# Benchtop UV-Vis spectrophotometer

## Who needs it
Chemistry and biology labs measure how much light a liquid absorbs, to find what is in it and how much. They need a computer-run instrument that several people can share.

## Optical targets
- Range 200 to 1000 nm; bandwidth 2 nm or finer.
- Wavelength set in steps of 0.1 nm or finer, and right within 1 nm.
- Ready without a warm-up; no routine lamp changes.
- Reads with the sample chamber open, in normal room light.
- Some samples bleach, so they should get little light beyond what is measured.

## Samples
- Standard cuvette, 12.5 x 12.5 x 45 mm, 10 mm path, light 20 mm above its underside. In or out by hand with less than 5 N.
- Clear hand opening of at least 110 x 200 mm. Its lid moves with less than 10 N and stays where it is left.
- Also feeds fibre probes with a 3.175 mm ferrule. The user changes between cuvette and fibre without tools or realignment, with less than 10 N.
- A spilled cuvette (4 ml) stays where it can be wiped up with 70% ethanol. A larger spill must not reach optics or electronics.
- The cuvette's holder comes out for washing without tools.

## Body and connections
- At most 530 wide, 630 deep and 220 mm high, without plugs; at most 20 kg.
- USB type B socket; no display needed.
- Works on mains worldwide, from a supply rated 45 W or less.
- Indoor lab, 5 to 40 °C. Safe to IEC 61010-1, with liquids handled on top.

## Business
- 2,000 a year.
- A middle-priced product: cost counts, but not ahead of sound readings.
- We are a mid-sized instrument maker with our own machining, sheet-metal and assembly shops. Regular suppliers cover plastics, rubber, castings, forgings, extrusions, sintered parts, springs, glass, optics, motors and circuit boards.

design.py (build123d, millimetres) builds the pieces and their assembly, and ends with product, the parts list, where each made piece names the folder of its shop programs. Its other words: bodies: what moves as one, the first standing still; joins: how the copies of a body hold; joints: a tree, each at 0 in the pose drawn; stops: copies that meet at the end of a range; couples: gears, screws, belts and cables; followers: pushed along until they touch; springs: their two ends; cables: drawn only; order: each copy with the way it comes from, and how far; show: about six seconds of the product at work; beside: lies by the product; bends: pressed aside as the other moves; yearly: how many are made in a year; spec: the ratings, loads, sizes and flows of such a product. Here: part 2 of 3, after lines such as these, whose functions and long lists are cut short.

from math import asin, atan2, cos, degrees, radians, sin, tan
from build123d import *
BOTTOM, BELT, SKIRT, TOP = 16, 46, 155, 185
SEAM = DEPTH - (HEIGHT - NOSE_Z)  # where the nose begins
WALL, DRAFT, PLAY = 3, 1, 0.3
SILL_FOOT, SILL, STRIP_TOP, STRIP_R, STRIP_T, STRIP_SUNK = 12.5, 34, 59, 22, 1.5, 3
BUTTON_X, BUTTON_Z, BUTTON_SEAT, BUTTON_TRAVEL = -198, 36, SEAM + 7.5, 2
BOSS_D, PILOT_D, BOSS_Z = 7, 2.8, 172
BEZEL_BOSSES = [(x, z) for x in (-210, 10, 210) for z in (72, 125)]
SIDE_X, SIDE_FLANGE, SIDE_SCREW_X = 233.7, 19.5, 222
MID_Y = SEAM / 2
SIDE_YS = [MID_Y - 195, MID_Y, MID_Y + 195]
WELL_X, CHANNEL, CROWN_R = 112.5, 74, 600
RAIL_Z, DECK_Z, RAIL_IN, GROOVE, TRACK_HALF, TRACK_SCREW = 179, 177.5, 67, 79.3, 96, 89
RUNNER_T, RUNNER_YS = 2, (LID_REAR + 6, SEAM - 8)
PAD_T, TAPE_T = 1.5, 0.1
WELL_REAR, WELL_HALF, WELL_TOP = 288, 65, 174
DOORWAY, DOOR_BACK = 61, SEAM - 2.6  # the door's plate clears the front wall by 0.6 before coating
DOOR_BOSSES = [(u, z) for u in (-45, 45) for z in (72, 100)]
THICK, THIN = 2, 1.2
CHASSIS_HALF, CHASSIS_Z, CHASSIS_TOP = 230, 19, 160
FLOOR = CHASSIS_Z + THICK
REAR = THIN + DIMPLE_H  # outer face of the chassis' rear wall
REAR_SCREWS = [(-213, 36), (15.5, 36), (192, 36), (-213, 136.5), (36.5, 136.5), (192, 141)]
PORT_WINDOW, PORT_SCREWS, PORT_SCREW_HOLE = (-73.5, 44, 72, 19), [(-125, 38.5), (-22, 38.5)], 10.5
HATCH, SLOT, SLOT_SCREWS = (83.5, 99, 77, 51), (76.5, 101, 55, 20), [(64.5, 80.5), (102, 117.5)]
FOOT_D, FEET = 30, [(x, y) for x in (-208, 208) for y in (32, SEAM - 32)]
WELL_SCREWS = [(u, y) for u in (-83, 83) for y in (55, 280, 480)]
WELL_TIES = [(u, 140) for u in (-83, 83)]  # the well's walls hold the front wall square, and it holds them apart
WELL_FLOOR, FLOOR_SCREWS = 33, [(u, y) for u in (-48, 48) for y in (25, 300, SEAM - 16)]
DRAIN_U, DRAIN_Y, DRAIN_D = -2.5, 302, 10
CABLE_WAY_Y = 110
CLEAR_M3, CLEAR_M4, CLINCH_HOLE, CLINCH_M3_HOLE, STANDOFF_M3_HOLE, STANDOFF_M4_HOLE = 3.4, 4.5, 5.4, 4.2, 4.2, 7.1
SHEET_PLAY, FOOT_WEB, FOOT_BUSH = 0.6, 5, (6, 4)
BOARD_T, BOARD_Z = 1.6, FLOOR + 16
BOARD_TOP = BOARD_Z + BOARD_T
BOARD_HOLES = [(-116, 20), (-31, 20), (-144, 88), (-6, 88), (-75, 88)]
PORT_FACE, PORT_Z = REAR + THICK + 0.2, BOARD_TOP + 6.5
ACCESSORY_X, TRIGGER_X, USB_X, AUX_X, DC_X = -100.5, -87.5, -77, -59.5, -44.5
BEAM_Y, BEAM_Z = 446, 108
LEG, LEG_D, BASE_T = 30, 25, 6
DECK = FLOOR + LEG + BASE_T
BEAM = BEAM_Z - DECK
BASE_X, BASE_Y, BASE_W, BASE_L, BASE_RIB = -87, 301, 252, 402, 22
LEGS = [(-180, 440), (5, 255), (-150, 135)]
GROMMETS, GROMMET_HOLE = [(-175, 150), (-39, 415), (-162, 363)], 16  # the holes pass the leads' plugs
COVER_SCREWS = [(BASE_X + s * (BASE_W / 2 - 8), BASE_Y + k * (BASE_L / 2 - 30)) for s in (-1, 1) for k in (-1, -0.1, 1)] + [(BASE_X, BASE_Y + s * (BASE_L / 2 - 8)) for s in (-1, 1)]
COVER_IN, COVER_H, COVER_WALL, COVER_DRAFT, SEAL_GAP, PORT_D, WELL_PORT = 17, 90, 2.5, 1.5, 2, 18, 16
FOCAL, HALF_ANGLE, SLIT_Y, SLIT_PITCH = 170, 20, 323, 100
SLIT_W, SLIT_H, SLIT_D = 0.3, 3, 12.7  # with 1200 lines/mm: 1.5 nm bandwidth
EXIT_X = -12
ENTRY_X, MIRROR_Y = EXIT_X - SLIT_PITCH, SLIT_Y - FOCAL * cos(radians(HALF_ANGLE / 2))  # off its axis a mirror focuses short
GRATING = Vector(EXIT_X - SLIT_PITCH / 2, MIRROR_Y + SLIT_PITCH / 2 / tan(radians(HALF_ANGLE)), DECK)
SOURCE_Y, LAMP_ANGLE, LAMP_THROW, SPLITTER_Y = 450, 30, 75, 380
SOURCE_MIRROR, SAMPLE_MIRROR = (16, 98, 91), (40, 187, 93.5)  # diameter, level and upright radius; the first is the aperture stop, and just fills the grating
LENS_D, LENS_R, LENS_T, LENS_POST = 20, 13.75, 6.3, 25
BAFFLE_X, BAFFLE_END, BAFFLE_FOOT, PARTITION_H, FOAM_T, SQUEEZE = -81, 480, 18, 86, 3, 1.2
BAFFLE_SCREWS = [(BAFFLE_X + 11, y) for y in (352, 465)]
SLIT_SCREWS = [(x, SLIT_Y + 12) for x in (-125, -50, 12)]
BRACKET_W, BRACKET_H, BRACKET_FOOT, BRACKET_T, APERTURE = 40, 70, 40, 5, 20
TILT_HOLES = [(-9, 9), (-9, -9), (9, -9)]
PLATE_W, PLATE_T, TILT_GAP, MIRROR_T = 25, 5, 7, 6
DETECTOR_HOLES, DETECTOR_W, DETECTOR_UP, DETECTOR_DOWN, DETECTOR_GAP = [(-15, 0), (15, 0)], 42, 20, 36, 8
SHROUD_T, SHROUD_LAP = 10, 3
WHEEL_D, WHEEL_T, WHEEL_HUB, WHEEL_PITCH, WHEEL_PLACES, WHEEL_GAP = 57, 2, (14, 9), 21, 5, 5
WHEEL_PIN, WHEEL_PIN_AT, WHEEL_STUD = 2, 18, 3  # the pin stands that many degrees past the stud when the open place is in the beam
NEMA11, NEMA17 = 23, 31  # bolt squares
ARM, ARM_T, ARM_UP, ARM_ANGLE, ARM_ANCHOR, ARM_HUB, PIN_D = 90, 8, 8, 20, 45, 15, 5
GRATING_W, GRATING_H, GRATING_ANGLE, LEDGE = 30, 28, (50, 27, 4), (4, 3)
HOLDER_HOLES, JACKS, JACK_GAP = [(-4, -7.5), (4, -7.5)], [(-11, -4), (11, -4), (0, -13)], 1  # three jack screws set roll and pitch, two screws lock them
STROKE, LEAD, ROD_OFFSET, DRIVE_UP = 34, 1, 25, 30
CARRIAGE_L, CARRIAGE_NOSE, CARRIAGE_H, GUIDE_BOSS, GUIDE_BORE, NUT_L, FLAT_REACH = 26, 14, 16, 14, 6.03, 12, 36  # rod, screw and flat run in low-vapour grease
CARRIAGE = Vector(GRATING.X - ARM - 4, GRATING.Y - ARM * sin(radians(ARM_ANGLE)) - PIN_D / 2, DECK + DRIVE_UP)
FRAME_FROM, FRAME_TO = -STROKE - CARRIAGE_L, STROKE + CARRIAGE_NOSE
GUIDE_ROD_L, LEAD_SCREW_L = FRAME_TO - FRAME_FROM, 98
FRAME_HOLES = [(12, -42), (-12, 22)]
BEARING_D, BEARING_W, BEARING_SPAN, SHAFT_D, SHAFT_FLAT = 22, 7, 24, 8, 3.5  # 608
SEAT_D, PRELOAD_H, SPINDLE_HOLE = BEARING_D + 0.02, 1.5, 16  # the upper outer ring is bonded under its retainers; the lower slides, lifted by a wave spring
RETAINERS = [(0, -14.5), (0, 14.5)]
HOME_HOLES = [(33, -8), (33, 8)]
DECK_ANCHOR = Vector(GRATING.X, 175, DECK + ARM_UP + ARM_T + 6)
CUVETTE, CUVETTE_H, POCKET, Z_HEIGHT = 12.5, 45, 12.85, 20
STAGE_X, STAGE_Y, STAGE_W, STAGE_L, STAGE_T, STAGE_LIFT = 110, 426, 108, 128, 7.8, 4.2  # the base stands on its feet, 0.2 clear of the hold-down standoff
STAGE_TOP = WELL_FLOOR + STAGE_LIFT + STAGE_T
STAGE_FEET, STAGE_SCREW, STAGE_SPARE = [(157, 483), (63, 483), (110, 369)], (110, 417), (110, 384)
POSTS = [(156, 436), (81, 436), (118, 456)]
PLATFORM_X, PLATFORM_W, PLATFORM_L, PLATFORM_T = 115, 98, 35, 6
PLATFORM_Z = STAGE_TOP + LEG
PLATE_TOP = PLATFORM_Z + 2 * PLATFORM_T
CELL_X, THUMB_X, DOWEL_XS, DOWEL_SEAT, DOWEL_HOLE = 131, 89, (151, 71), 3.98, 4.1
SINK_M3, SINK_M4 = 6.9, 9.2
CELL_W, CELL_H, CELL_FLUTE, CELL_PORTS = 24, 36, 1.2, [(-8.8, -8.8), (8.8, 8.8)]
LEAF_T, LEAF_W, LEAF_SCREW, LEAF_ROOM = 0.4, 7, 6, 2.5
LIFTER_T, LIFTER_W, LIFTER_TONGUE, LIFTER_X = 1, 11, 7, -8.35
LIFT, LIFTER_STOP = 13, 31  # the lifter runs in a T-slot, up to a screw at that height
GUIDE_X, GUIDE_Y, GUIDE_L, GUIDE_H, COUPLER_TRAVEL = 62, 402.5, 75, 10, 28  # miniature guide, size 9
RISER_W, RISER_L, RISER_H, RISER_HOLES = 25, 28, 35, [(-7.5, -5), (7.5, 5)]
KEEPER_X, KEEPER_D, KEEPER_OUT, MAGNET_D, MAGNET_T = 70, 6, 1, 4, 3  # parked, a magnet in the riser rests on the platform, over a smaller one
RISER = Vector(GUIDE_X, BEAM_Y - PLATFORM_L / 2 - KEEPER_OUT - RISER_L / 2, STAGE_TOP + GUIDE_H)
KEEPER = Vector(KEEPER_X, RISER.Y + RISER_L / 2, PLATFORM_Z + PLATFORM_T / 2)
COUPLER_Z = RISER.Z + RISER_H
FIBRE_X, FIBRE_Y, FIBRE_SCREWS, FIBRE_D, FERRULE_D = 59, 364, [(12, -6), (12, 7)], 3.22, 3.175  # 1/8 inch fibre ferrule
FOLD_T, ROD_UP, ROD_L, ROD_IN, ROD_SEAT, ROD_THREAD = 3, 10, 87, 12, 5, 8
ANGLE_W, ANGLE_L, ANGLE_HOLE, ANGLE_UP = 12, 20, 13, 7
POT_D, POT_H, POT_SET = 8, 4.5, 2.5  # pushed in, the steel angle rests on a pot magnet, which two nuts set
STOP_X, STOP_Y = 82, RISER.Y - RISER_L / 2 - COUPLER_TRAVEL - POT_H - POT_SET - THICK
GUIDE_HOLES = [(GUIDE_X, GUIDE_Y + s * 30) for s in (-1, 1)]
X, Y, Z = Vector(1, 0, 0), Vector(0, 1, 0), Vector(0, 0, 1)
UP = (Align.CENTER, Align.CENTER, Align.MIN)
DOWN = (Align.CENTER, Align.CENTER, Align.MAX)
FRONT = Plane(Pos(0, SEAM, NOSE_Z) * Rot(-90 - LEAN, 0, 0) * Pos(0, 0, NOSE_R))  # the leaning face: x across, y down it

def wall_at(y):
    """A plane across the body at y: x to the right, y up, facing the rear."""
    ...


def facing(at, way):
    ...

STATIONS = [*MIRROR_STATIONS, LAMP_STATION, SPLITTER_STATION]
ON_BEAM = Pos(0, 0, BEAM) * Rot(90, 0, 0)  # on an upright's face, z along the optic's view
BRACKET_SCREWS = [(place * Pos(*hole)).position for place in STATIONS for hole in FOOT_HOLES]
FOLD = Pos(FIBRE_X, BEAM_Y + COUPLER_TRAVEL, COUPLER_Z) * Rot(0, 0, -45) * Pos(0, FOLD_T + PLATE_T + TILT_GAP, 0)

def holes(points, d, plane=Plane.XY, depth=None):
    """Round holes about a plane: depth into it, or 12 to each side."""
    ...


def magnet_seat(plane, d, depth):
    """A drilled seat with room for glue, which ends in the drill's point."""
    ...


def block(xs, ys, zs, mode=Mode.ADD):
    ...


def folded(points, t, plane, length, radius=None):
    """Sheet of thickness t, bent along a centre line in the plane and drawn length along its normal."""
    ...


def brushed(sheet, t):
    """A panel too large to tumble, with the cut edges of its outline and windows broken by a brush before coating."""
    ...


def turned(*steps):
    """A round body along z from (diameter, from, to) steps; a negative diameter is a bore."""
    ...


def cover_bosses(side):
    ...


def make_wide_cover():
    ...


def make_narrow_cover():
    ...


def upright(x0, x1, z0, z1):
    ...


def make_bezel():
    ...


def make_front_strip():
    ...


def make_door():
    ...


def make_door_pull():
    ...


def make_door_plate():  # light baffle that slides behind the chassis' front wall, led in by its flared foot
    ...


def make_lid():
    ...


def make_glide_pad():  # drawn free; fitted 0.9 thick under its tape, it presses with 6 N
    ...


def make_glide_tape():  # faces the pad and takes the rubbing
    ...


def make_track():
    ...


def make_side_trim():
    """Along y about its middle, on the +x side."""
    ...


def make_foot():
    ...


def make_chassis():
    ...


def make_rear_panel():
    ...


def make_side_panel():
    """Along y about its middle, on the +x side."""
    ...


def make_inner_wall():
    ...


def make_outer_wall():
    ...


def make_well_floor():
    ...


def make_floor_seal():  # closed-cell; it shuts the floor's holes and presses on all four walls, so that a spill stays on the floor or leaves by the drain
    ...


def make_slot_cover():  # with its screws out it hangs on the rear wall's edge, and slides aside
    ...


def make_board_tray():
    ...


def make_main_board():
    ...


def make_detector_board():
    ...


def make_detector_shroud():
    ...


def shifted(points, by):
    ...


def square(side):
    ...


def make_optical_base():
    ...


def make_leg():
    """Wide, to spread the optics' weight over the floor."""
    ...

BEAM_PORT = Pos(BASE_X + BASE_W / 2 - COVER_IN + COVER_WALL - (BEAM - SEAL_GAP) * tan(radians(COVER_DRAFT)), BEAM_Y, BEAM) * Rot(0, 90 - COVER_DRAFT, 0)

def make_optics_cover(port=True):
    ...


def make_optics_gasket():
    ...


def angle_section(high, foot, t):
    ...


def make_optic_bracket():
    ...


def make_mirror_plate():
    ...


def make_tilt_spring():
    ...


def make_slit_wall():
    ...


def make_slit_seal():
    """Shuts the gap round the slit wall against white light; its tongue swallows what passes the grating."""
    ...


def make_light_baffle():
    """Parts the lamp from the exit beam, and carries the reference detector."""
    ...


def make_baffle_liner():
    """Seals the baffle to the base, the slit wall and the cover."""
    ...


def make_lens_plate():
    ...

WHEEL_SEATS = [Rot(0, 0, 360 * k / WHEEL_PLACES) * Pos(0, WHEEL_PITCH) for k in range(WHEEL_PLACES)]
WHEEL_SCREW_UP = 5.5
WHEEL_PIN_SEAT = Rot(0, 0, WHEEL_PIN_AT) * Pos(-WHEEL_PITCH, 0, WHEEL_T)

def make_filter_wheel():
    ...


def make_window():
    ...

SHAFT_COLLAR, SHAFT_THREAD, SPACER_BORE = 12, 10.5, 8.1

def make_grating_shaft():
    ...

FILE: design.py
def make_bearing_spacer():
    length = BEARING_SPAN - 2 * BEARING_W
    return turned((SHAFT_COLLAR, 0, length), (-SPACER_BORE, 0, length))


FLAG_T = 2


def arm_outline(flag):
    with BuildSketch() as outline:
        Polygon((ARM_HUB, -ARM_HUB), (ARM_HUB, 10), (-ARM_HUB, 10), (-22, 6), (-ARM - 6, 6), (-ARM - 6, -6), (-24, -6), (-ARM_HUB, -ARM_HUB), align=None)
        fillet(outline.vertices(), 4)
        if flag:
            Polygon(*upright(ARM_HUB, 31, -2, 2), align=None)
            fillet(outline.vertices().filter_by(lambda v: 0 < v.X < 30 and abs(v.Y) < 3), 3.5)
    return outline.face()


def make_sine_arm():
    with BuildPart() as arm:
        extrude(arm_outline(False), ARM_T, dir=Z)
        extrude(arm_outline(True), FLAG_T, dir=Z)
        holes([(0, 0)], SHAFT_D)
        holes([(-ARM, 0)], PIN_D - 0.02)
        holes(HOLDER_HOLES + [(-ARM_ANCHOR, 0)], 3)
        holes([(0, 0)], 4, Plane((0, 10, ARM_T / 2), z_dir=Y), 10)
    return arm.part


HOLDER_UP = ARM_T + JACK_GAP


def holder_section():
    """An angle with a ledge, which stands the grating square."""
    ledge = BEAM - GRATING_H / 2 - ARM_UP - HOLDER_UP
    with BuildSketch() as section:
        add(angle_section(*GRATING_ANGLE))
        Polygon(*upright(-LEDGE[0], 1, ledge - LEDGE[1], ledge), align=None)
    return section.face()


def make_grating_holder():
    with BuildPart() as holder:
        extrude(Pos(0, MIRROR_T) * (Plane.YZ * holder_section()), GRATING_W / 2, both=True)
        holes(HOLDER_HOLES, CLEAR_M3)
        holes(JACKS, 3)
    return holder.part


def carriage_outline():
    left, right = -ROD_OFFSET - GUIDE_BOSS / 2, -ROD_OFFSET + GUIDE_BOSS / 2
    with BuildSketch() as outline:
        Polygon(*upright(left, right, -CARRIAGE_L, CARRIAGE_NOSE), align=None)
        Polygon(*upright(left, FLAT_REACH, -NUT_L, 0), align=None)
        fillet(outline.vertices().filter_by(lambda v: left < v.X < 0 and -NUT_L <= v.Y <= 0), 4.5)
    return outline.face()


def make_carriage():
    """The lead screw runs along y through the origin, and the sine pin bears on y = 0. The long guide bore can't wedge under a friction of 0.8."""
    with BuildPart() as carriage:
        extrude(Pos(0, 0, -CARRIAGE_H / 2 - 1) * carriage_outline(), CARRIAGE_H, dir=Z)
        holes([(-ROD_OFFSET, 0)], GUIDE_BORE, wall_at(-CARRIAGE_L), CARRIAGE_L + CARRIAGE_NOSE)
        holes([(0, 0)], 6, wall_at(-NUT_L), NUT_L)
    return carriage.part


def make_drive_frame():
    near, far, low = FRAME_FROM - THICK / 2, FRAME_TO + THICK / 2, THICK / 2 - DRIVE_UP
    with BuildPart() as frame:
        add(folded([(near, 22), (near, low), (far, low), (far, 8)], THICK, Plane.YZ.offset(-ROD_OFFSET - 8), ROD_OFFSET + 30))
        holes([(0, 0)], 22.4, wall_at(near))
        holes([(-ROD_OFFSET, 0)] + square(NEMA17), CLEAR_M3, wall_at(near))
        holes([(-ROD_OFFSET, 0)], CLEAR_M3, wall_at(far))
        holes(square(NEMA17)[::2], 6.5, wall_at(far))  # for the key to the motor's lower screws
        holes(FRAME_HOLES, CLEAR_M4, Plane.XY.offset(low))
    return frame.part


ARM_PLACE = Pos(GRATING + Z * ARM_UP) * Rot(0, 0, ARM_ANGLE)
ARM_HOOK = (ARM_PLACE * Pos(-ARM_ANCHOR, 0, ARM_T + 6)).position
SPRING_WAY = (ARM_HOOK - DECK_ANCHOR).normalized()
SPRING_ENDS = DECK_ANCHOR + SPRING_WAY * 1.75, ARM_HOOK - SPRING_WAY * 1.75
SPRING_L = (SPRING_ENDS[1] - SPRING_ENDS[0]).length


def make_arm_spring():  # keeps pin on flat and nut on one flank with 3.6 to 6.2 N; a coil with two hooks, drawn as its envelope
    return turned((6, 0, SPRING_L), (-4.6, 0, SPRING_L))


# ---------------------------------------------------------------- cell holder and fibre coupler


def stage_outline():
    with BuildSketch() as outline:
        with Locations((STAGE_X, STAGE_Y)):
            RectangleRounded(STAGE_W, STAGE_L, 6)
    return outline.face()


STAGE_M4 = STAGE_FEET + POSTS + [STAGE_SPARE]
STAGE_M3 = GUIDE_HOLES + [(STOP_X, STOP_Y + ANGLE_HOLE)]


def make_holder_base():
    with BuildPart() as base:
        extrude(stage_outline(), STAGE_T, dir=Z)
        holes(STAGE_M4, 4)
        holes(STAGE_M3, 3)
        holes([STAGE_SCREW], CLEAR_M4)
    return base.part


BASE_FOOT_D, FOOT_STUD, SPIGOT, RELIEF = 14, 7, 1.8, 1.3


def make_base_foot():
    """Its spigot stands in a hole of the well's floor."""
    return turned((4, -SPIGOT, 0), (BASE_FOOT_D, 0, STAGE_LIFT), (3, STAGE_LIFT, STAGE_LIFT + RELIEF), (4, STAGE_LIFT + RELIEF, STAGE_LIFT + FOOT_STUD))


def make_platform():
    with BuildPart() as platform:
        with Locations((PLATFORM_X, BEAM_Y)):
            Box(PLATFORM_W, PLATFORM_L, PLATFORM_T, align=UP)
        with Locations(*[(x, y, PLATFORM_T) for x, y in POSTS]):
            CounterSinkHole(CLEAR_M4 / 2, SINK_M4 / 2, counter_sink_angle=90)
        holes([(THUMB_X, BEAM_Y)], 4)
        holes([(x, BEAM_Y) for x in DOWEL_XS], DOWEL_SEAT)
        magnet_seat(Plane(KEEPER + Y * KEEPER_OUT - Z * PLATFORM_Z, z_dir=-Y), MAGNET_D, MAGNET_T)
    return platform.part


def make_cell_plate():
    with BuildPart() as plate:
        with BuildSketch():
            with Locations((PLATFORM_X, BEAM_Y)):
                Rectangle(PLATFORM_W, PLATFORM_L)
            with Locations((DOWEL_XS[1] - 4, BEAM_Y)):
                SlotCenterToCenter(10, DOWEL_HOLE, mode=Mode.SUBTRACT)
        extrude(amount=PLATFORM_T)
        holes([(THUMB_X, BEAM_Y)], CLEAR_M4)
        holes([(DOWEL_XS[0], BEAM_Y)], DOWEL_HOLE)
        with Locations(*[facing((CELL_X + x, BEAM_Y + y, 0), -Z) for x, y in CELL_PORTS]):
            CounterSinkHole(CLEAR_M3 / 2, SINK_M3 / 2, counter_sink_angle=90)
    return plate.part


THUMB_D, THUMB_NECK, THUMB_HIGH, THUMB_HEAD, THUMB_SHANK, THUMB_THREAD = 12, 8, 13, 4, 11.5, 6.5


def make_thumbscrew():
    with BuildPart() as screw:
        add(turned((THUMB_D, THUMB_HIGH - THUMB_HEAD, THUMB_HIGH), (THUMB_NECK, 0, THUMB_HIGH), (3, THUMB_THREAD - THUMB_SHANK, 0), (4, -THUMB_SHANK, THUMB_THREAD - THUMB_SHANK)))
        chamfer(screw.edges().group_by(Axis.Z)[-1], 0.4)
    return screw.part


def cell_section():
    with BuildSketch() as section:
        Rectangle(CELL_W, CELL_W)
        fillet(section.vertices(), 2.5)
        with PolarLocations(CELL_W / 2, 2, angular_range=180):
            Rectangle(2 * CELL_FLUTE, LEAF_W + 0.6, mode=Mode.SUBTRACT)
        Rectangle(POCKET, POCKET, mode=Mode.SUBTRACT)  # cuvette holder: 12.7 to 13 square as extruded
        Polygon(*upright(LIFTER_X, 0, -LIFTER_TONGUE / 2 - 0.2, LIFTER_TONGUE / 2 + 0.2), align=None, mode=Mode.SUBTRACT)
        with Locations((LIFTER_X, 0)):
            Rectangle(LIFTER_T + 0.3, LIFTER_W + 0.4, mode=Mode.SUBTRACT)
        with Locations((0, -POCKET / 2)):
            Rectangle(LEAF_W + 1, 2 * LEAF_ROOM, mode=Mode.SUBTRACT)
    return section.face()


LEAD_IN, PORT_DEPTH = 0.7, 9


def make_cell_holder():
    with BuildPart() as holder:
        extrude(cell_section(), CELL_H, dir=Z)
        with BuildSketch(Plane.XY.offset(CELL_H)):
            RectangleRounded(POCKET + 2 * LEAD_IN, POCKET + 2 * LEAD_IN, LEAD_IN + 0.2)
        extrude(amount=-LEAD_IN - 0.1, taper=45, mode=Mode.SUBTRACT)
        holes([(0, BEAM_Z - PLATE_TOP)], 7, Plane.YZ.offset(CELL_W / 2), CELL_W)
        holes(CELL_PORTS, 3, Plane.XY.offset(PORT_DEPTH), PORT_DEPTH)
        holes([(0, CELL_H - LEAF_SCREW)], 2, wall_at(-CELL_W / 2), 5)
        holes([(0, LIFTER_STOP)], 2, Plane.YZ.offset(5 - CELL_W / 2), 5)
    return holder.part


def make_cell_spring():
    """Hooks over the holder's rim; its knee presses the cuvette on the opposite wall."""
    out, top = -CELL_W / 2 - LEAF_T / 2, CELL_H + 4.5 * LEAF_T
    knee = POCKET / 2 - CUVETTE + 0.6 - LEAF_T / 2
    with BuildPart() as spring:
        add(folded([(out, CELL_H - LEAF_SCREW - 4), (out, top), (out + 4.8, top), (knee, top - 12), (knee - 1.1, top - 16)], LEAF_T, Plane.YZ.offset(-LEAF_W / 2), LEAF_W, 4 * LEAF_T))
        holes([(0, CELL_H - LEAF_SCREW)], 2.4, wall_at(out - 1), 2)
    return spring.part


LIFTER_FOOT = BEAM_Z - Z_HEIGHT - PLATE_TOP


def make_lifter():
    """Its slot passes the beam and the stop screw."""
    low, high, slot = LIFTER_FOOT - LIFTER_T / 2, CUVETTE_H + 4, (LIFTER_STOP - 1 - LIFT, LIFTER_STOP + 2.5)
    with BuildPart() as lifter:
        add(folded([(POCKET / 2 - 0.4, low), (LIFTER_X, low), (LIFTER_X, high), (LIFTER_X - 11, high)], LIFTER_T, wall_at(LIFTER_W / 2), LIFTER_W))
        for s in (-1, 1):
            block((-CELL_W, CELL_W), (s * LIFTER_TONGUE / 2, s * LIFTER_W), (-1, 4), Mode.SUBTRACT)
        with BuildSketch(Plane.YZ.offset(LIFTER_X)):
            with Locations((0, sum(slot) / 2)):
                SlotOverall(slot[1] - slot[0], 5, rotation=90)
        extrude(amount=1, both=True, mode=Mode.SUBTRACT)
    return lifter.part


def make_riser():
    with BuildPart() as riser:
        Box(RISER_W, RISER_L, RISER_H, align=UP)
        holes(RISER_HOLES, CLEAR_M3, Plane.XY.offset(RISER_H), RISER_H)
        holes([(0, 0)], 4, Plane((0, RISER_L / 2, ROD_UP), z_dir=Y), ROD_IN + 2)  # plain at the mouth, which takes the rod's bending
        holes([(ANGLE_HOLE - RISER_L / 2, ANGLE_UP)], 3, Plane.YZ.offset(RISER_W / 2), 7)
        magnet_seat(Plane(KEEPER - RISER, z_dir=Y), KEEPER_D, MAGNET_T - KEEPER_OUT)
    return riser.part


def make_coupler_arm():
    tab = Pos(0, 0, -COUPLER_Z) * FOLD
    heel = [(tab * Pos(s * PLATE_W / 2, -6)).position for s in (1, -1)]
    edge, neck = WELL_X - WELL_HALF + 2, PLATFORM_X - PLATFORM_W / 2 - 1
    with BuildPart() as arm:
        with BuildSketch() as outline:
            Polygon((edge, FIBRE_Y - 20), (FIBRE_X + 18, FIBRE_Y - 20), (FIBRE_X + 18, RISER.Y + 10), (neck, RISER.Y + 12.5), (neck, heel[0].Y - 6), *[(p.X, p.Y) for p in heel], (edge, heel[1].Y - heel[1].X + edge), align=None)
            fillet(outline.vertices().group_by(Axis.Y)[0], 2)
        extrude(amount=THICK)
        add(tab * folded([(-6, THICK / 2), (THICK / 2, THICK / 2), (THICK / 2, BEAM_Z - COUPLER_Z + PLATE_W / 2)], THICK, Plane.YZ.offset(-PLATE_W / 2), PLATE_W))
        holes(TILT_HOLES, CLEAR_M3, Plane(tab * Pos(0, THICK + 1, BEAM_Z - COUPLER_Z) * Rot(90, 0, 0)).offset(THICK + 2), THICK + 2)
        holes(shifted(RISER_HOLES, RISER), CLEAR_M3)
        holes(shifted(FIBRE_SCREWS, Vector(FIBRE_X, FIBRE_Y)), CLINCH_M3_HOLE)
    return arm.part


FIBRE_UP = BEAM_Z - COUPLER_Z - THICK
FIBRE_L, FIBRE_HALF, FIBRE_REACH, FIBRE_FOOT, FIBRE_SLOT, FIBRE_CLAMP = 40, 7, 18, 5, 26, -10
FIBRE_SIGHT, FIBRE_SIGHT_END, FIBRE_TICKS, TICK_DEPTH = 4, -3, (-10, 0, 10), 0.3  # the ferrule's tip is seen in a slot, beside a centimetre scale


def make_fibre_block():
    with BuildPart() as body:
        block((-FIBRE_HALF, FIBRE_HALF), (-FIBRE_L / 2, FIBRE_L / 2), (0, FIBRE_UP + FIBRE_HALF))
        block((0, FIBRE_REACH), (-FIBRE_L / 2, FIBRE_L / 2), (0, FIBRE_FOOT))
        with BuildSketch():
            with Locations((FIBRE_SCREWS[0][0], 0)):
                SlotCenterToCenter(FIBRE_SLOT, CLEAR_M3, rotation=90)
        extrude(amount=FIBRE_FOOT, mode=Mode.SUBTRACT)
        with BuildSketch(Plane.XY.offset(FIBRE_UP - FIBRE_SIGHT / 2)):
            SlotArc(Edge.make_line((0, FIBRE_SIGHT_END), (0, FIBRE_L)), FIBRE_SIGHT)
        extrude(amount=FIBRE_UP, mode=Mode.SUBTRACT)
        with BuildSketch(Plane.YZ):
            with Locations(*[(y, FIBRE_UP + FIBRE_HALF) for y in FIBRE_TICKS]):
                RegularPolygon(TICK_DEPTH, 4)
        extrude(amount=FIBRE_HALF, mode=Mode.SUBTRACT)
        holes([(0, FIBRE_UP)], FIBRE_D, wall_at(-FIBRE_L / 2), FIBRE_L)
        holes([(0, FIBRE_CLAMP)], 3, Plane.XY.offset(FIBRE_UP + FIBRE_HALF), FIBRE_HALF + 2)
    return body.part


def make_stop_angle():
    """Both legs start at the outer corner, along y and z."""
    with BuildPart() as angle:
        add(folded([(ANGLE_L, THICK / 2), (THICK / 2, THICK / 2), (THICK / 2, ANGLE_L)], THICK, Plane.YZ.offset(-ANGLE_W / 2), ANGLE_W))
        holes([(0, ANGLE_HOLE)], CLEAR_M3)
        holes([(0, ANGLE_HOLE)], CLEAR_M3, wall_at(0))
    return angle.part


def make_push_rod():
    return turned((4, 0, ROD_L))


# ---------------------------------------------------------------- bought parts

HEADS = {"pan": {2: (4, 1.6), 2.5: (5, 2.1), 3: (5.6, 2.4), 3.5: (6.6, 2.9), 4: (8, 3.1)}, "cap": {3: (5.5, 3), 4: (7, 4)}}


def screw(kind, d, length):
    across, high = HEADS[kind][d]
    with BuildPart() as body:
        add(turned((across, 0, high), (d, -length, 0)))
        fillet(body.edges().group_by(Axis.Z)[-1], high * (0.55 if kind == "pan" else 0.1))
        with BuildSketch(Plane.XY.offset(high)):
            if kind == "pan":
                with PolarLocations(0, 2, angular_range=180):
                    Rectangle(d, d / 4)
            else:
                RegularPolygon(0.45 * d, 6)
        extrude(amount=-high / 2, mode=Mode.SUBTRACT)
    return body.part


def countersunk(d, length):
    with BuildPart() as body:
        Cone(d / 2, 1.12 * d, 0.62 * d, align=DOWN)
        Cylinder(d / 2, length, align=DOWN)
    return body.part


def hexagon(across, high, *steps):
    with BuildPart() as body:
        with BuildSketch():
            RegularPolygon(across / 2, 6, major_radius=False)
        extrude(amount=high)
        for d, a, b in steps:
            add(turned((abs(d), a, b)), mode=Mode.ADD if d > 0 else Mode.SUBTRACT)
    return body.part


def ring(outside, bore, high):
    return turned((outside, 0, high), (-bore, 0, high))


def stepper(side, length, bolts, thread):
    """Its face is z = 0 and the shaft leaves along +z."""
    with BuildPart() as motor:
        Box(side, side, length, align=DOWN)
        chamfer(motor.edges().filter_by(Axis.Z), side / 11)
        Cylinder(11, 1.8, align=UP)
        holes([(0, 0)], 6.1 if side > 30 else 5.1, Plane.XY.offset(2), 12)
        holes(square(bolts), thread, depth=5)
    return motor.part


def make_filter_shaft():
    with BuildPart() as shaft:
        add(turned((4.99, -10, 20)))
        block((-3, 3), (2, 3), (4, 20), Mode.SUBTRACT)
    return shaft.part


def make_lamp():
    with BuildPart() as lamp:
        Box(42, 42, 40, align=DOWN)
        Cylinder(9.4, 13, align=UP)
        holes(TILT_HOLES[::2], 3, depth=7)
    return lamp.part


def make_mirror(d, level, upright_r):
    """A toroid of two radii; with both alike, a sphere."""
    with BuildSketch(Plane.YZ) as section:
        with Locations((0, MIRROR_T + upright_r)):
            Circle(upright_r)
        Rectangle(d + 2, 2 * MIRROR_T + 10, mode=Mode.INTERSECT)
    axis = Axis((0, 0, MIRROR_T + level), Y)
    with BuildPart() as glass:
        Cylinder(d / 2, MIRROR_T + 3, align=UP)
        revolve(section.face().rotate(axis, -15), axis, 30, mode=Mode.SUBTRACT)
    return glass.part


def make_lens():
    with BuildPart() as lens:
        Cylinder(LENS_D / 2, LENS_T + 1, align=UP)
        with Locations((0, 0, LENS_T - LENS_R)):
            Sphere(LENS_R, rotation=(90, 0, 0), mode=Mode.INTERSECT)
    return lens.part


def make_slit():
    """Etched, blackened foil at z = 0 in its round mount, which is turned until both slits are parallel and then cemented."""
    with BuildPart() as slit:
        add(turned((SLIT_D, -THICK, 0.5), (-6, -THICK, -0.1), (-6, 0, 0.5)))
        Box(SLIT_W, SLIT_H, 1, mode=Mode.SUBTRACT)
    return slit.part


def make_home_switch():
    with BuildPart() as switch:
        block((23, 37), (-3, 3), (0, 16))
        block((29, 37), (-12, 12), (0, 2.5))
        block((23, 33), (-3, 3), (ARM_UP - 1.5, ARM_UP + FLAG_T + 1.5), Mode.SUBTRACT)
        holes(HOME_HOLES, 3.2)
    return switch.part


def anchor(high):
    """Spring post with a groove at high."""
    return turned((3, -5, high + 4), (6, 0, high - 3.2), (6, high + 3.2, high + 4.5))


def make_guide_rail():
    with BuildPart() as rail:
        Box(9, GUIDE_L, 6.5, align=UP)
        spots = [(0, y) for y in range(-30, 31, 20)]
        holes(spots, 3.5)
        holes(spots, 6, Plane.XY.offset(6.5), 3.5)
    return rail.part


def make_guide_block():
    with BuildPart() as slider:
        block((-10, 10), (-14.5, 14.5), (2, GUIDE_H))
        block((-4.52, 4.52), (-15, 15), (0, 6.52), Mode.SUBTRACT)
        holes(RISER_HOLES, 3, Plane.XY.offset(GUIDE_H), 3)
    return slider.part


def make_ball_knob():
    with BuildPart() as knob:
        with Locations((0, 0, 7)):
            Sphere(8)
        split(bisect_by=Plane.XY)
        Cylinder(2, 8, align=UP, mode=Mode.SUBTRACT)
    return knob.part


def make_cuvette():
    with BuildPart() as cell:
        Box(CUVETTE, CUVETTE, CUVETTE_H, align=UP)
        block((-5, 5), (-5, 5), (1.25, CUVETTE_H), Mode.SUBTRACT)
    return cell.part


def socket(wide, high, deep, mouth, up=6.5):
    """A board socket: its face is y = 0. The mouth is (diameter,) or (width, height)."""
    with BuildPart() as body:
        block((-wide / 2, wide / 2), (0, deep), (0, high))
        with BuildSketch(wall_at(0)):
            with Locations((0, up)):
                Circle(mouth[0] / 2) if len(mouth) == 1 else Rectangle(*mouth)
        extrude(amount=-9, mode=Mode.SUBTRACT)
    return body.part


def make_accessory_socket():  # mini-DIN 8, also for a fibre probe's own detector
    with BuildPart() as body:
        add(socket(14, 13, 13, (9.8,)))
        with Locations(facing((0, 0.5, 6.5), Y)):
            Cylinder(4, 9, align=UP)
        holes([(x, 6.5 + z) for x in (-2.2, 0, 2.2) for z in (-2, 0, 2) if x or z], 0.9, wall_at(0), 6)
    return body.part


def make_trigger_socket():  # 2.5 mm jack; its nose reaches through the wall
    with BuildPart() as body:
        add(socket(6, 11, 12, (2.5,), 8.5))
        add(facing((0, 0, 8.5), -Y) * ring(3.8, 2.5, PORT_FACE - REAR))
    return body.part


def make_cable_clip():
    with BuildPart() as clip:
        Box(10, 14, 1, align=UP)
        Box(8, 6, 7.5, align=UP)
        holes([(0, 4)], 5, wall_at(0))
    return clip.part


def make_grommet():
    """Slit, it goes round the leads once their plugs are through, and its membrane closes on them."""
    return turned((GROMMET_HOLE + 4, 0, 2), (GROMMET_HOLE, -BASE_T, 0), (GROMMET_HOLE + 1.2, -BASE_T - 2, -BASE_T), (4 - GROMMET_HOLE, -BASE_T - 2, 1.2))


def make_screw_cap():
    with BuildPart() as cap:
        Cone(7.5, 5, 3.6, align=UP)
        Cylinder(3.97, 3.1, align=UP, mode=Mode.SUBTRACT)
    return cap.part


def bend_relief(root, tip, length):
    """A ribbed cone along z."""
    with BuildPart() as sleeve:
        Cone(root / 2, tip / 2, length, align=UP)
        for z in range(3, length - 2, 3):
            add(Pos(0, 0, z) * ring(root, root + (tip - root) * z / length - 2, 1.2), mode=Mode.SUBTRACT)
    return sleeve.part


def plug(nose, grip, tail):
    """A plug that goes in along +y from y = 0: nose and grip are (diameter,) or (width, height), then a length."""
    with BuildPart() as body:
        for (*size, length), way in ((nose, -1), (grip, 1)):
            with BuildSketch(wall_at(0)):
                Circle(size[0] / 2) if len(size) == 1 else RectangleRounded(*size, min(size) / 8)
            extrude(amount=way * length)
        add(facing((0, -grip[-1], 0), -Y) * bend_relief(min(*grip[:-1], 13) - 1, max(5.6, grip[-2] * 0.45), tail))
    return body.part


BRICK = Pos(112, -70, 0) * Rot(0, 0, -16)


def make_brick():
    with BuildPart() as brick:
        Box(112, 48, 30, align=UP)
        chamfer(brick.edges().group_by(Axis.Z)[-1], 3)
        fillet(brick.edges().filter_by(Axis.Z), 2)
        block((44, 56), (-12, 12), (7, 23), Mode.SUBTRACT)  # IEC 60320 C14
        for s in (-1, 1):  # seam of the two shells
            block((-56, 56), (s * 23.4, s * 24), (14.6, 15.4), Mode.SUBTRACT)
        block((-42, 42), (-16, 16), (29.6, 30), Mode.SUBTRACT)  # recess for its label
        add(facing((-56, 0, 15), -X) * bend_relief(10, 7, 22))
    return brick.part


def thread(male, d, a, b, at=(0, 0), pitch=None):
    return {"male": male, "d": d, "pitch": pitch or {2.5: 0.45, 3: 0.5, 4: 0.7, 6: 1}[d], "from": [*at, a], "to": [*at, b]}


def at(points, z, way=Z, dx=0):
    return [facing((x + dx, y, z), way) for x, y in points]


def on_wall(points, y, way, dx=0):
    return [facing((x + dx, y, z), way) for x, z in points]


def around(place, points, z=0, flip=False):
    return [place * Pos(x, y, z) * Rot(180 * flip, 0, 0) for x, y in points]


WELL = Pos(WELL_X, 0, 0)
SIDES = [Pos(0, MID_Y, 0), Pos(0, MID_Y, 0) * Rot(0, 0, 180)]
SIDE_SPOTS = [(s * SIDE_SCREW_X, y) for s in (1, -1) for y in SIDE_YS]
COVER_SPOTS, TRACK_SPOTS = (cover_bosses(1)[k : k + 3] + cover_bosses(-1)[k : k + 3] for k in (0, 3))
BUTTON = facing((BUTTON_X, BUTTON_SEAT, BUTTON_Z), Y)
FACES = [place * ON_BEAM for place in STATIONS]
TILTS = [*FACES[:4], FOLD * Pos(0, 0, BEAM_Z - COUPLER_Z) * Rot(90, 0, 0)]
SAMPLE_EYE = Plane((WELL_X + WELL_HALF, BEAM_Y, BEAM_Z), x_dir=-Y, z_dir=-X).location
REFERENCE_EYE = Plane((BAFFLE_X, SPLITTER_Y, BEAM_Z), x_dir=Y, z_dir=X).location
DETECTORS = [REFERENCE_EYE * Pos(0, 0, DETECTOR_GAP), SAMPLE_EYE * Pos(0, 0, -DETECTOR_GAP - BOARD_T)]
LENS_PLATE = DETECTORS[0] * Pos(0, 0, BOARD_T + LENS_POST)
FILTER_MOTOR = Pos(EXIT_X, SLIT_Y, BEAM_Z - WHEEL_PITCH) * Rot(90, 0, 0)
WHEEL = FILTER_MOTOR * Pos(0, 0, THICK + WHEEL_GAP)
DRIVE = Pos(CARRIAGE + Y * (FRAME_FROM - THICK)) * Rot(-90, 0, 0)
GUIDE_ROD = CARRIAGE - X * ROD_OFFSET
ROD_ENDS = [facing(GUIDE_ROD + Y * (FRAME_FROM - THICK), -Y), facing(GUIDE_ROD + Y * (FRAME_TO + THICK), Y)]
HOLDER = ARM_PLACE * Pos(0, 0, HOLDER_UP)
SHAFT = Pos(GRATING) * Rot(0, 0, ARM_ANGLE)
RACES = [Pos(GRATING - Z * depth) for depth in (BEARING_SPAN, BEARING_W)]
CELL = Pos(CELL_X, BEAM_Y, PLATE_TOP)
STOP_ARM = Plane(RISER + Vector(RISER_W / 2, -RISER_L / 2, ANGLE_UP), x_dir=-Z, z_dir=X).location
STOP_POST = Pos(STOP_X, STOP_Y, STAGE_TOP)
STOP_HEAD = STOP_POST * Pos(0, THICK, ANGLE_HOLE) * Rot(-90, 0, 0)
PUSH_ROD = facing(RISER + Vector(0, RISER_L / 2 - ROD_IN, ROD_UP), Y)
FIBRE = Pos(FIBRE_X, FIBRE_Y, COUPLER_Z + THICK)
PAD_Y = sum(RUNNER_YS) / 2
CLIPS = [Pos(x, y, FLOOR) * Rot(0, 0, turn) for x, y, turn in ((BUTTON_X, 400, 0), (BUTTON_X, 200, 0), (208, 200, 0), (8, CABLE_WAY_Y + 2, -90))]
CLIPS += [Pos(x, 190, DECK - BASE_T) * Rot(0, 180, 0) for x in (-110, -38)]  # under the optical base, which is cabled before it is lowered
USB_END, MAINS_END = Pos(-190, -190, 4) * Rot(0, 0, 150), Pos(270, -215, 9) * Rot(0, 0, -155)

if __name__ == "__main__":
    m4x8, m4x10, m3x6, m3x8, tapper = screw("pan", 4, 8), screw("pan", 4, 10), screw("pan", 3, 6), screw("cap", 3, 8), screw("pan", 3.5, 9.5)
    clinch, hex_post = turned((7.9, 0, 2), (CLINCH_HOLE, -0.9, 0), (-4, -0.9, 2)), hexagon(7, LEG, (4, -6, 0), (-4, LEG - 10, LEG))
    side_panel, side_trim, foot, pad, window, slit = brushed(make_side_panel(), THIN), make_side_trim(), make_foot(), make_glide_pad(), make_window(), make_slit()
    bracket, plate, spring, mirror_glass, detector, angle, base_foot = make_optic_bracket(), make_mirror_plate(), make_tilt_spring(), make_mirror(40, 2 * FOCAL, 2 * FOCAL), make_detector_board(), make_stop_angle(), make_base_foot()
    assembly = Compound(children=[
        Location() * brushed(make_chassis(), THICK),  # Chassis-1
        *[p * clinch for p in at(FEET, FLOOR) + at(WELL_SCREWS, CHASSIS_Z, -Z, WELL_X)],  # Floor nut
        *[p * clinch for p in on_wall(REAR_SCREWS, REAR + THICK, Y)],  # Rear nut
        *[p * clinch for p in on_wall(WELL_TIES, SEAM, Y, WELL_X)],  # Front nut
        *[p * ring(STANDOFF_M4_HOLE, 4, 12) for p in at(FLOOR_SCREWS, CHASSIS_Z, dx=WELL_X)],  # Well standoff
        *[p * foot for p in at(FEET, 0)],  # Foot
        *[p * turned((12, 0, 1), (FOOT_BUSH[0], -FOOT_BUSH[1], 0), (-4.2, -FOOT_BUSH[1], 1)) for p in at(FEET, CHASSIS_Z - FOOT_BUSH[1], -Z)],  # Foot bush
        *[p * m4x10 for p in at(FEET, CHASSIS_Z - FOOT_BUSH[1] - 1, -Z)],  # Foot screw
        *[p * make_cable_clip() for p in CLIPS],  # Cable clip
        Location() * make_bezel(),  # Bezel-1
        FRONT.offset(-STRIP_SUNK).location * make_front_strip(),  # Front strip-1
        BUTTON * turned((18, 0, 1.5), (16, -24, 0), (-12.2, -5, 1.5)),  # Power switch-1
        BUTTON * turned((12, BUTTON_TRAVEL - 5, 1.5)),  # Power button-1

        BUTTON * Pos(0, 0, -WALL - 3) * hexagon(19, 3, (-16, 0, 3)),  # Switch nut-1
        *[p * tapper for p in on_wall(BEZEL_BOSSES, SEAM - THICK, -Y)],  # Bezel screw
        Location() * make_slot_cover(),  # Slot cover-1
        *[p * clinch for p in on_wall(SLOT_SCREWS, REAR + THICK + THIN, Y)],  # Slot nut
        *[p * ring(12, 4.3, 1) for p in on_wall(SLOT_SCREWS, REAR, -Y)],  # Slot washer
        *[p * m4x8 for p in on_wall(SLOT_SCREWS, REAR - 1, -Y)],  # Slot screw
        Location() * make_board_tray(),  # Board tray-1
        *[p * clinch for p in on_wall(PORT_SCREWS, REAR + THICK + THIN, Y)],  # Tray nut
        *[p * ring(STANDOFF_M3_HOLE, 3, BOARD_Z - FLOOR) for p in at(BOARD_HOLES, FLOOR)],  # Board standoff
        Pos(0, 0, BOARD_Z) * make_main_board(),  # Main board-1
        Pos(ACCESSORY_X, PORT_FACE, BOARD_TOP) * make_accessory_socket(),  # Accessory socket-1
        Pos(TRIGGER_X, PORT_FACE, BOARD_TOP) * make_trigger_socket(),  # Trigger socket-1
        Pos(USB_X, PORT_FACE, BOARD_TOP) * socket(12, 11.5, 16, (8.5, 7.8)),  # USB socket-1
        Pos(AUX_X, PORT_FACE, BOARD_TOP) * socket(12.4, 13, 13.4, (9.8, 7)),  # Auxiliary socket-1
        Pos(DC_X, PORT_FACE, BOARD_TOP) * socket(9, 11, 14, (5.6,)),  # DC socket-1
        *[p * m3x6 for p in at(BOARD_HOLES, BOARD_TOP)],  # Board screw
        *[p * m4x8 for p in on_wall(PORT_SCREWS, REAR, -Y)],  # Tray screw
        WELL * make_inner_wall(),  # Inner wall-1
        WELL * make_outer_wall(),  # Outer wall-1
        *[p * screw("pan", 4, 6) for p in at(WELL_SCREWS, FLOOR + THIN, dx=WELL_X) + on_wall(WELL_TIES, SEAM - THICK - THIN, -Y, WELL_X)],  # Wall screw
        *[p * window for p in (SAMPLE_EYE * Pos(0, 0, -THIN - 1), Pos(0, 0, DECK) * BEAM_PORT, facing((WELL_X - WELL_HALF - THIN, BEAM_Y, BEAM_Z), -X))],  # Window
        SAMPLE_EYE * Pos(0, 0, -THIN - SHROUD_T) * make_detector_shroud(),  # Detector shroud-1
        *[p * ring(STANDOFF_M3_HOLE, 3, DETECTOR_GAP) for p in around(SAMPLE_EYE, DETECTOR_HOLES, flip=True) + around(REFERENCE_EYE, DETECTOR_HOLES)],  # Detector standoff
        *[p * detector for p in DETECTORS],  # Detector board
        *[p * hexagon(5.5, LENS_POST, (3, -6, 0), (-3, LENS_POST - 8, LENS_POST)) for p in around(DETECTORS[0], DETECTOR_HOLES, BOARD_T)],  # Lens post
        LENS_PLATE * make_lens_plate(),  # Lens plate-1
        LENS_PLATE * Pos(0, 0, THICK) * make_lens(),  # Reference lens-1
        *[p * m3x6 for p in around(DETECTORS[1], DETECTOR_HOLES, flip=True) + around(LENS_PLATE, DETECTOR_HOLES, THICK)],  # Detector screw
        Pos(WELL_X, 0, WELL_FLOOR) * make_well_floor(),  # Well floor-1
        Pos(*STAGE_SCREW, WELL_FLOOR - THICK) * ring(STANDOFF_M4_HOLE, 4, 6),  # Hold-down standoff-1
        Pos(WELL_X, 0, WELL_FLOOR - THICK - FOAM_T) * make_floor_seal(),  # Floor seal-1
        Pos(WELL_X + DRAIN_U, DRAIN_Y, WELL_FLOOR) * turned((18, 0, 0.6), (DRAIN_D, -20, 0), (-7, -20, 0.6)),  # Drain-1
        *[p * m4x8 for p in at(FLOOR_SCREWS, WELL_FLOOR, dx=WELL_X)],  # Well screw
        *[p * make_screw_cap() for p in at(FLOOR_SCREWS[2::3], WELL_FLOOR, dx=WELL_X)],  # Screw cap
        *[p * make_leg() for p in at(LEGS, FLOOR)],  # Leg
        *[p * m4x10 for p in at(LEGS, CHASSIS_Z, -Z)],  # Floor screw
        Pos(0, 0, DECK) * make_optical_base(),  # Optical base-1
        *[p * screw("cap", 4, 12) for p in at(LEGS, DECK)],  # Leg screw
        *[p * make_grommet() for p in at(GROMMETS, DECK)],  # Grommet
        *[p * ring(BEARING_D, 13.1, BEARING_W) for p in RACES],  # Bearing outer ring
        *[p * ring(12.5, SHAFT_D, BEARING_W) for p in RACES],  # Bearing inner ring
        RACES[0] * Pos(0, 0, BEARING_W) * make_bearing_spacer(),  # Bearing spacer-1
        *[p * ring(9, 4.3, 0.8) for p in around(Pos(GRATING), RETAINERS)],  # Retainer washer
        *[p * m4x8 for p in around(Pos(GRATING), RETAINERS, 0.8)],  # Retainer screw
        SHAFT * make_grating_shaft(),  # Grating shaft-1
        RACES[0] * Pos(0, 0, -PRELOAD_H) * ring(BEARING_D - 0.2, 17, PRELOAD_H),  # Wave spring-1
        RACES[0] * Pos(0, 0, -1.6) * ring(12, 6.4, 1.6),  # Shaft washer-1
        RACES[0] * Pos(0, 0, -1.6) * Rot(180, 0, 0) * hexagon(10, 5.2, (9, 5.2, 7), (-6, 0, 7)),  # Shaft nut-1
        ARM_PLACE * make_sine_arm(),  # Sine arm-1
        ARM_PLACE * Pos(-ARM, 0, 0) * turned((PIN_D, 0, 18)),  # Sine pin-1
        ARM_PLACE * facing((0, SHAFT_FLAT + 6, ARM_T / 2), Y) * turned((4, -6, 0)),  # Arm set screw-1
        ARM_PLACE * Pos(-ARM_ANCHOR, 0, ARM_T) * anchor(6),  # Arm anchor-1
        Pos(DECK_ANCHOR.X, DECK_ANCHOR.Y, DECK) * anchor(DECK_ANCHOR.Z - DECK),  # Base anchor-1
        facing(SPRING_ENDS[0], SPRING_WAY) * make_arm_spring(),  # Arm spring-1
        HOLDER * make_grating_holder(),  # Grating holder-1
        *[p * turned((3, -5, 0)) for p in around(HOLDER, JACKS, 5 - JACK_GAP)],  # Jack screw
        *[p * screw("cap", 3, 10) for p in around(HOLDER, HOLDER_HOLES, GRATING_ANGLE[2])],  # Holder screw
        SHAFT * Pos(0, MIRROR_T / 2, BEAM) * Box(GRATING_W, MIRROR_T, GRATING_H),  # Grating-1
        Pos(GRATING) * make_home_switch(),  # Home switch-1
        *[p * m3x8 for p in around(Pos(GRATING), HOME_HOLES, 2.5)],  # Home screw
        Pos(CARRIAGE) * make_drive_frame(),  # Drive frame-1
        Pos(CARRIAGE) * make_carriage(),  # Carriage-1
        facing(GUIDE_ROD + Y * FRAME_FROM, Y) * turned((5.99, 0, GUIDE_ROD_L), (-3, 0, 8), (-3, GUIDE_ROD_L - 8, GUIDE_ROD_L)),  # Guide rod-1
        DRIVE * stepper(42, 34, NEMA17, 3),  # Drive motor-1
        DRIVE * turned((6, -10, LEAD_SCREW_L)),  # Lead screw-1
        *[p * screw("cap", 3, 6) for p in ROD_ENDS + around(DRIVE, square(NEMA17), THICK)],  # Drive screw
        *[p * m4x8 for p in at(shifted(FRAME_HOLES, CARRIAGE) + SLIT_SCREWS, DECK + THICK)],  # Base screw
        Pos(0, 0, DECK) * make_slit_wall(),  # Slit wall-1
        *[Pos(x, SLIT_Y, BEAM_Z) * Rot(-90, 0, 0) * slit for x in (ENTRY_X, EXIT_X)],  # Slit
        FILTER_MOTOR * stepper(28, 32, NEMA11, 2.5),  # Filter motor-1
        FILTER_MOTOR * make_filter_shaft(),  # Filter shaft-1
        *[p * screw("pan", 2.5, 5) for p in around(FILTER_MOTOR, square(NEMA11), THICK)],  # Filter motor screw
        WHEEL * make_filter_wheel(),  # Filter wheel-1
        WHEEL * WHEEL_PIN_SEAT * Pos(0, 0, -6) * turned((WHEEL_PIN, 0, 6)),  # Wheel pin-1
        FILTER_MOTOR * Pos(-WHEEL_PITCH, 0) * turned((WHEEL_STUD, 0, 6)),  # Wheel stop-1
        WHEEL * facing((0, 7, WHEEL_SCREW_UP), Y) * turned((3, -5, 0)),  # Wheel set screw-1
        *[WHEEL * seat * Pos(0, 0, WHEEL_T) * turned((12.5, 0, 2)) for seat in WHEEL_SEATS[1:]],  # Filter
        *[p * bracket for p in STATIONS],  # Optic bracket
        *[Pos(p + Z * BRACKET_T) * m4x10 for p in BRACKET_SCREWS],  # Bracket screw
        *[p * Pos(0, 0, TILT_GAP) * plate for p in TILTS],  # Mirror plate
        *[p * spring for face in TILTS for p in around(face, TILT_HOLES)],  # Tilt spring
        *[p * screw("cap", 3, 16) for face in FACES[:4] for p in around(face, TILT_HOLES, -BRACKET_T, True)],  # Tilt screw
        *[p * Pos(0, 0, TILT_GAP + PLATE_T) * mirror_glass for p in FACES[:2]],  # Concave mirror
        FACES[2] * Pos(0, 0, TILT_GAP + PLATE_T) * make_mirror(*SOURCE_MIRROR),  # Source mirror-1
        FACES[3] * Pos(0, 0, TILT_GAP + PLATE_T) * make_mirror(*SAMPLE_MIRROR),  # Sample mirror-1
        FACES[4] * Pos(0, 0, -BRACKET_T) * make_lamp(),  # Flash lamp-1
        *[p * screw("cap", 3, 10) for p in around(FACES[4], TILT_HOLES[::2])],  # Lamp screw
        FACES[5] * Box(25, 25, 1, align=UP),  # Beam splitter-1
        Pos(BASE_X, SLIT_Y - THICK, DECK) * Rot(90, 0, 0) * make_slit_seal(),  # Slit seal-1
        Pos(0, 0, DECK) * make_light_baffle(),  # Light baffle-1
        Pos(BAFFLE_X - FOAM_T, 0, DECK) * Plane.YZ.location * make_baffle_liner(),  # Baffle liner-1
        *[p * m4x8 for p in at(BAFFLE_SCREWS, DECK + THIN)],  # Baffle screw
        Pos(0, 0, DECK) * make_optics_gasket(),  # Optics gasket-1
        Pos(0, 0, DECK) * make_optics_cover(),  # Optics cover-1
        *[p * m4x10 for p in at(COVER_SCREWS, DECK + SEAL_GAP + COVER_WALL)],  # Optics cover screw
        Pos(0, 0, STAGE_TOP - STAGE_T) * make_holder_base(),  # Holder base-1
        *[p * base_foot for p in at(STAGE_FEET, WELL_FLOOR)],  # Base foot
        Pos(*STAGE_SCREW, STAGE_TOP) * turned((20, 0, 4), (4, -12, 0)),  # Hold-down screw-1
        *[p * hex_post for p in at(POSTS, STAGE_TOP)],  # Post
        Pos(0, 0, PLATFORM_Z) * make_platform(),  # Platform-1
        *[p * countersunk(4, 12) for p in at(POSTS, PLATFORM_Z + PLATFORM_T - 0.12)],  # Platform screw
        *[Pos(x, BEAM_Y, PLATFORM_Z) * turned((4, 0, 10)) for x in DOWEL_XS],  # Locating pin
        facing(KEEPER + Y * KEEPER_OUT, Y) * turned((MAGNET_D, 0, MAGNET_T)),  # Park magnet-1
        Pos(0, 0, PLATE_TOP - PLATFORM_T) * make_cell_plate(),  # Cell plate-1
        CELL * make_cell_holder(),  # Cell holder-1
        *[p * countersunk(3, 12) for p in around(CELL, CELL_PORTS, 0.09 - PLATFORM_T, True)],  # Cell screw
        CELL * make_cell_spring(),  # Cell spring-1
        CELL * facing((0, -CELL_W / 2 - LEAF_T, CELL_H - LEAF_SCREW), -Y) * screw("pan", 2, 4),  # Spring screw-1
        CELL * make_lifter(),  # Lifter-1
        CELL * facing((-CELL_W / 2, 0, LIFTER_STOP), -X) * screw("pan", 2, 5),  # Lifter screw-1
        CELL * Pos(0, (POCKET - CUVETTE) / 2, LIFTER_FOOT) * make_cuvette(),  # Cuvette-1
        Pos(THUMB_X, BEAM_Y, PLATE_TOP) * make_thumbscrew(),  # Thumbscrew-1
        Pos(GUIDE_X, GUIDE_Y, STAGE_TOP) * make_guide_rail(),  # Guide rail-1
        Pos(RISER - Z * GUIDE_H) * make_guide_block(),  # Guide block-1
        *[p * m3x8 for p in at(GUIDE_HOLES, STAGE_TOP + 3)],  # Rail screw
        Pos(RISER) * make_riser(),  # Riser-1
        facing(KEEPER + Y * KEEPER_OUT, -Y) * turned((KEEPER_D, 0, MAGNET_T)),  # Riser magnet-1
        Pos(0, 0, COUPLER_Z) * make_coupler_arm(),  # Coupler arm-1
        *[p * ring(7, 3.2, 0.5) for p in at(shifted(RISER_HOLES, RISER), COUPLER_Z + THICK)],  # Riser washer
        *[p * screw("cap", 3, 40) for p in at(shifted(RISER_HOLES, RISER), COUPLER_Z + THICK + 0.5)],  # Riser screw
        TILTS[4] * Pos(0, 0, TILT_GAP + PLATE_T) * turned((19, 0, FOLD_T)),  # Fold mirror-1
        *[p * turned((8, 0, 6), (3, -13, 0)) for p in around(TILTS[4], TILT_HOLES, -THICK, True)],  # Adjuster
        FIBRE * make_fibre_block(),  # Fibre block-1
        *[p * turned((6.3, 0, 1.5), (CLINCH_M3_HOLE, -0.9, 0), (-3, -0.9, 1.5)) for p in around(FIBRE, FIBRE_SCREWS, -THICK, True)],  # Fibre block nut
        *[p * screw("cap", 3, 10) for p in around(FIBRE, FIBRE_SCREWS, FIBRE_FOOT)],  # Fibre block screw
        FIBRE * facing((0, 0, FIBRE_UP), Y) * turned((FERRULE_D, -26, 26)),  # Ferrule-1
        FIBRE * Pos(0, FIBRE_CLAMP, FIBRE_UP + FERRULE_D / 2 + 8) * turned((9, 0, 4), (3, -8, 0)),  # Fibre screw-1
        *[p * angle for p in (STOP_ARM, STOP_POST)],  # Stop angle
        *[p * Pos(0, ANGLE_HOLE, THICK) * screw("cap", 3, 6) for p in (STOP_ARM, STOP_POST)],  # Angle screw
        STOP_HEAD * Pos(0, 0, POT_SET) * turned((POT_D, 0, POT_H), (3, -8, 0)),  # Stop magnet-1
        *[STOP_HEAD * p * hexagon(5.5, 1.5, (-3, 0, 1.5)) for p in (Location(), Pos(0, 0, -THICK - 1.5))],  # Stop nut
        PUSH_ROD * make_push_rod(),  # Push rod-1
        PUSH_ROD * Pos(0, 0, ROD_L - 7) * make_ball_knob(),  # Ball knob-1
        WELL * make_door(),  # Door-1
        WELL * make_door_pull(),  # Door pull-1
        WELL * make_door_plate(),  # Door plate-1
        *[p * tapper for p in on_wall(DOOR_BOSSES, DOOR_BACK - THIN, -Y, WELL_X)],  # Door screw
        WELL * make_track(),  # Track-1
        WELL * make_lid(),  # Lid-1
        *[WELL * Pos(s * (CHANNEL + 2.6), PAD_Y, RAIL_Z + RUNNER_T) * pad for s in (-1, 1)],  # Glide pad
        *[WELL * Pos(s * (CHANNEL + 2.6), PAD_Y, TOP - WALL - TAPE_T) * make_glide_tape() for s in (-1, 1)],  # Glide tape
        Location() * make_wide_cover(),  # Wide cover-1
        Location() * make_narrow_cover(),  # Narrow cover-1
        *[p * screw("pan", 3.5, 12) for p in at(TRACK_SPOTS, BOSS_Z - WALL, -Z)],  # Track screw
        *[p * side_panel for p in SIDES],  # Side panel
        *[p * clinch for p in at(SIDE_SPOTS, FLOOR + THIN)],  # Side nut
        *[p * tapper for p in at(COVER_SPOTS, BOSS_Z - THIN, -Z)],  # Cover screw
        *[p * side_trim for p in SIDES],  # Side trim
        *[p * m4x10 for p in at(SIDE_SPOTS, BOTTOM, -Z)],  # Side screw
        Location() * brushed(make_rear_panel(), THIN),  # Rear panel-1
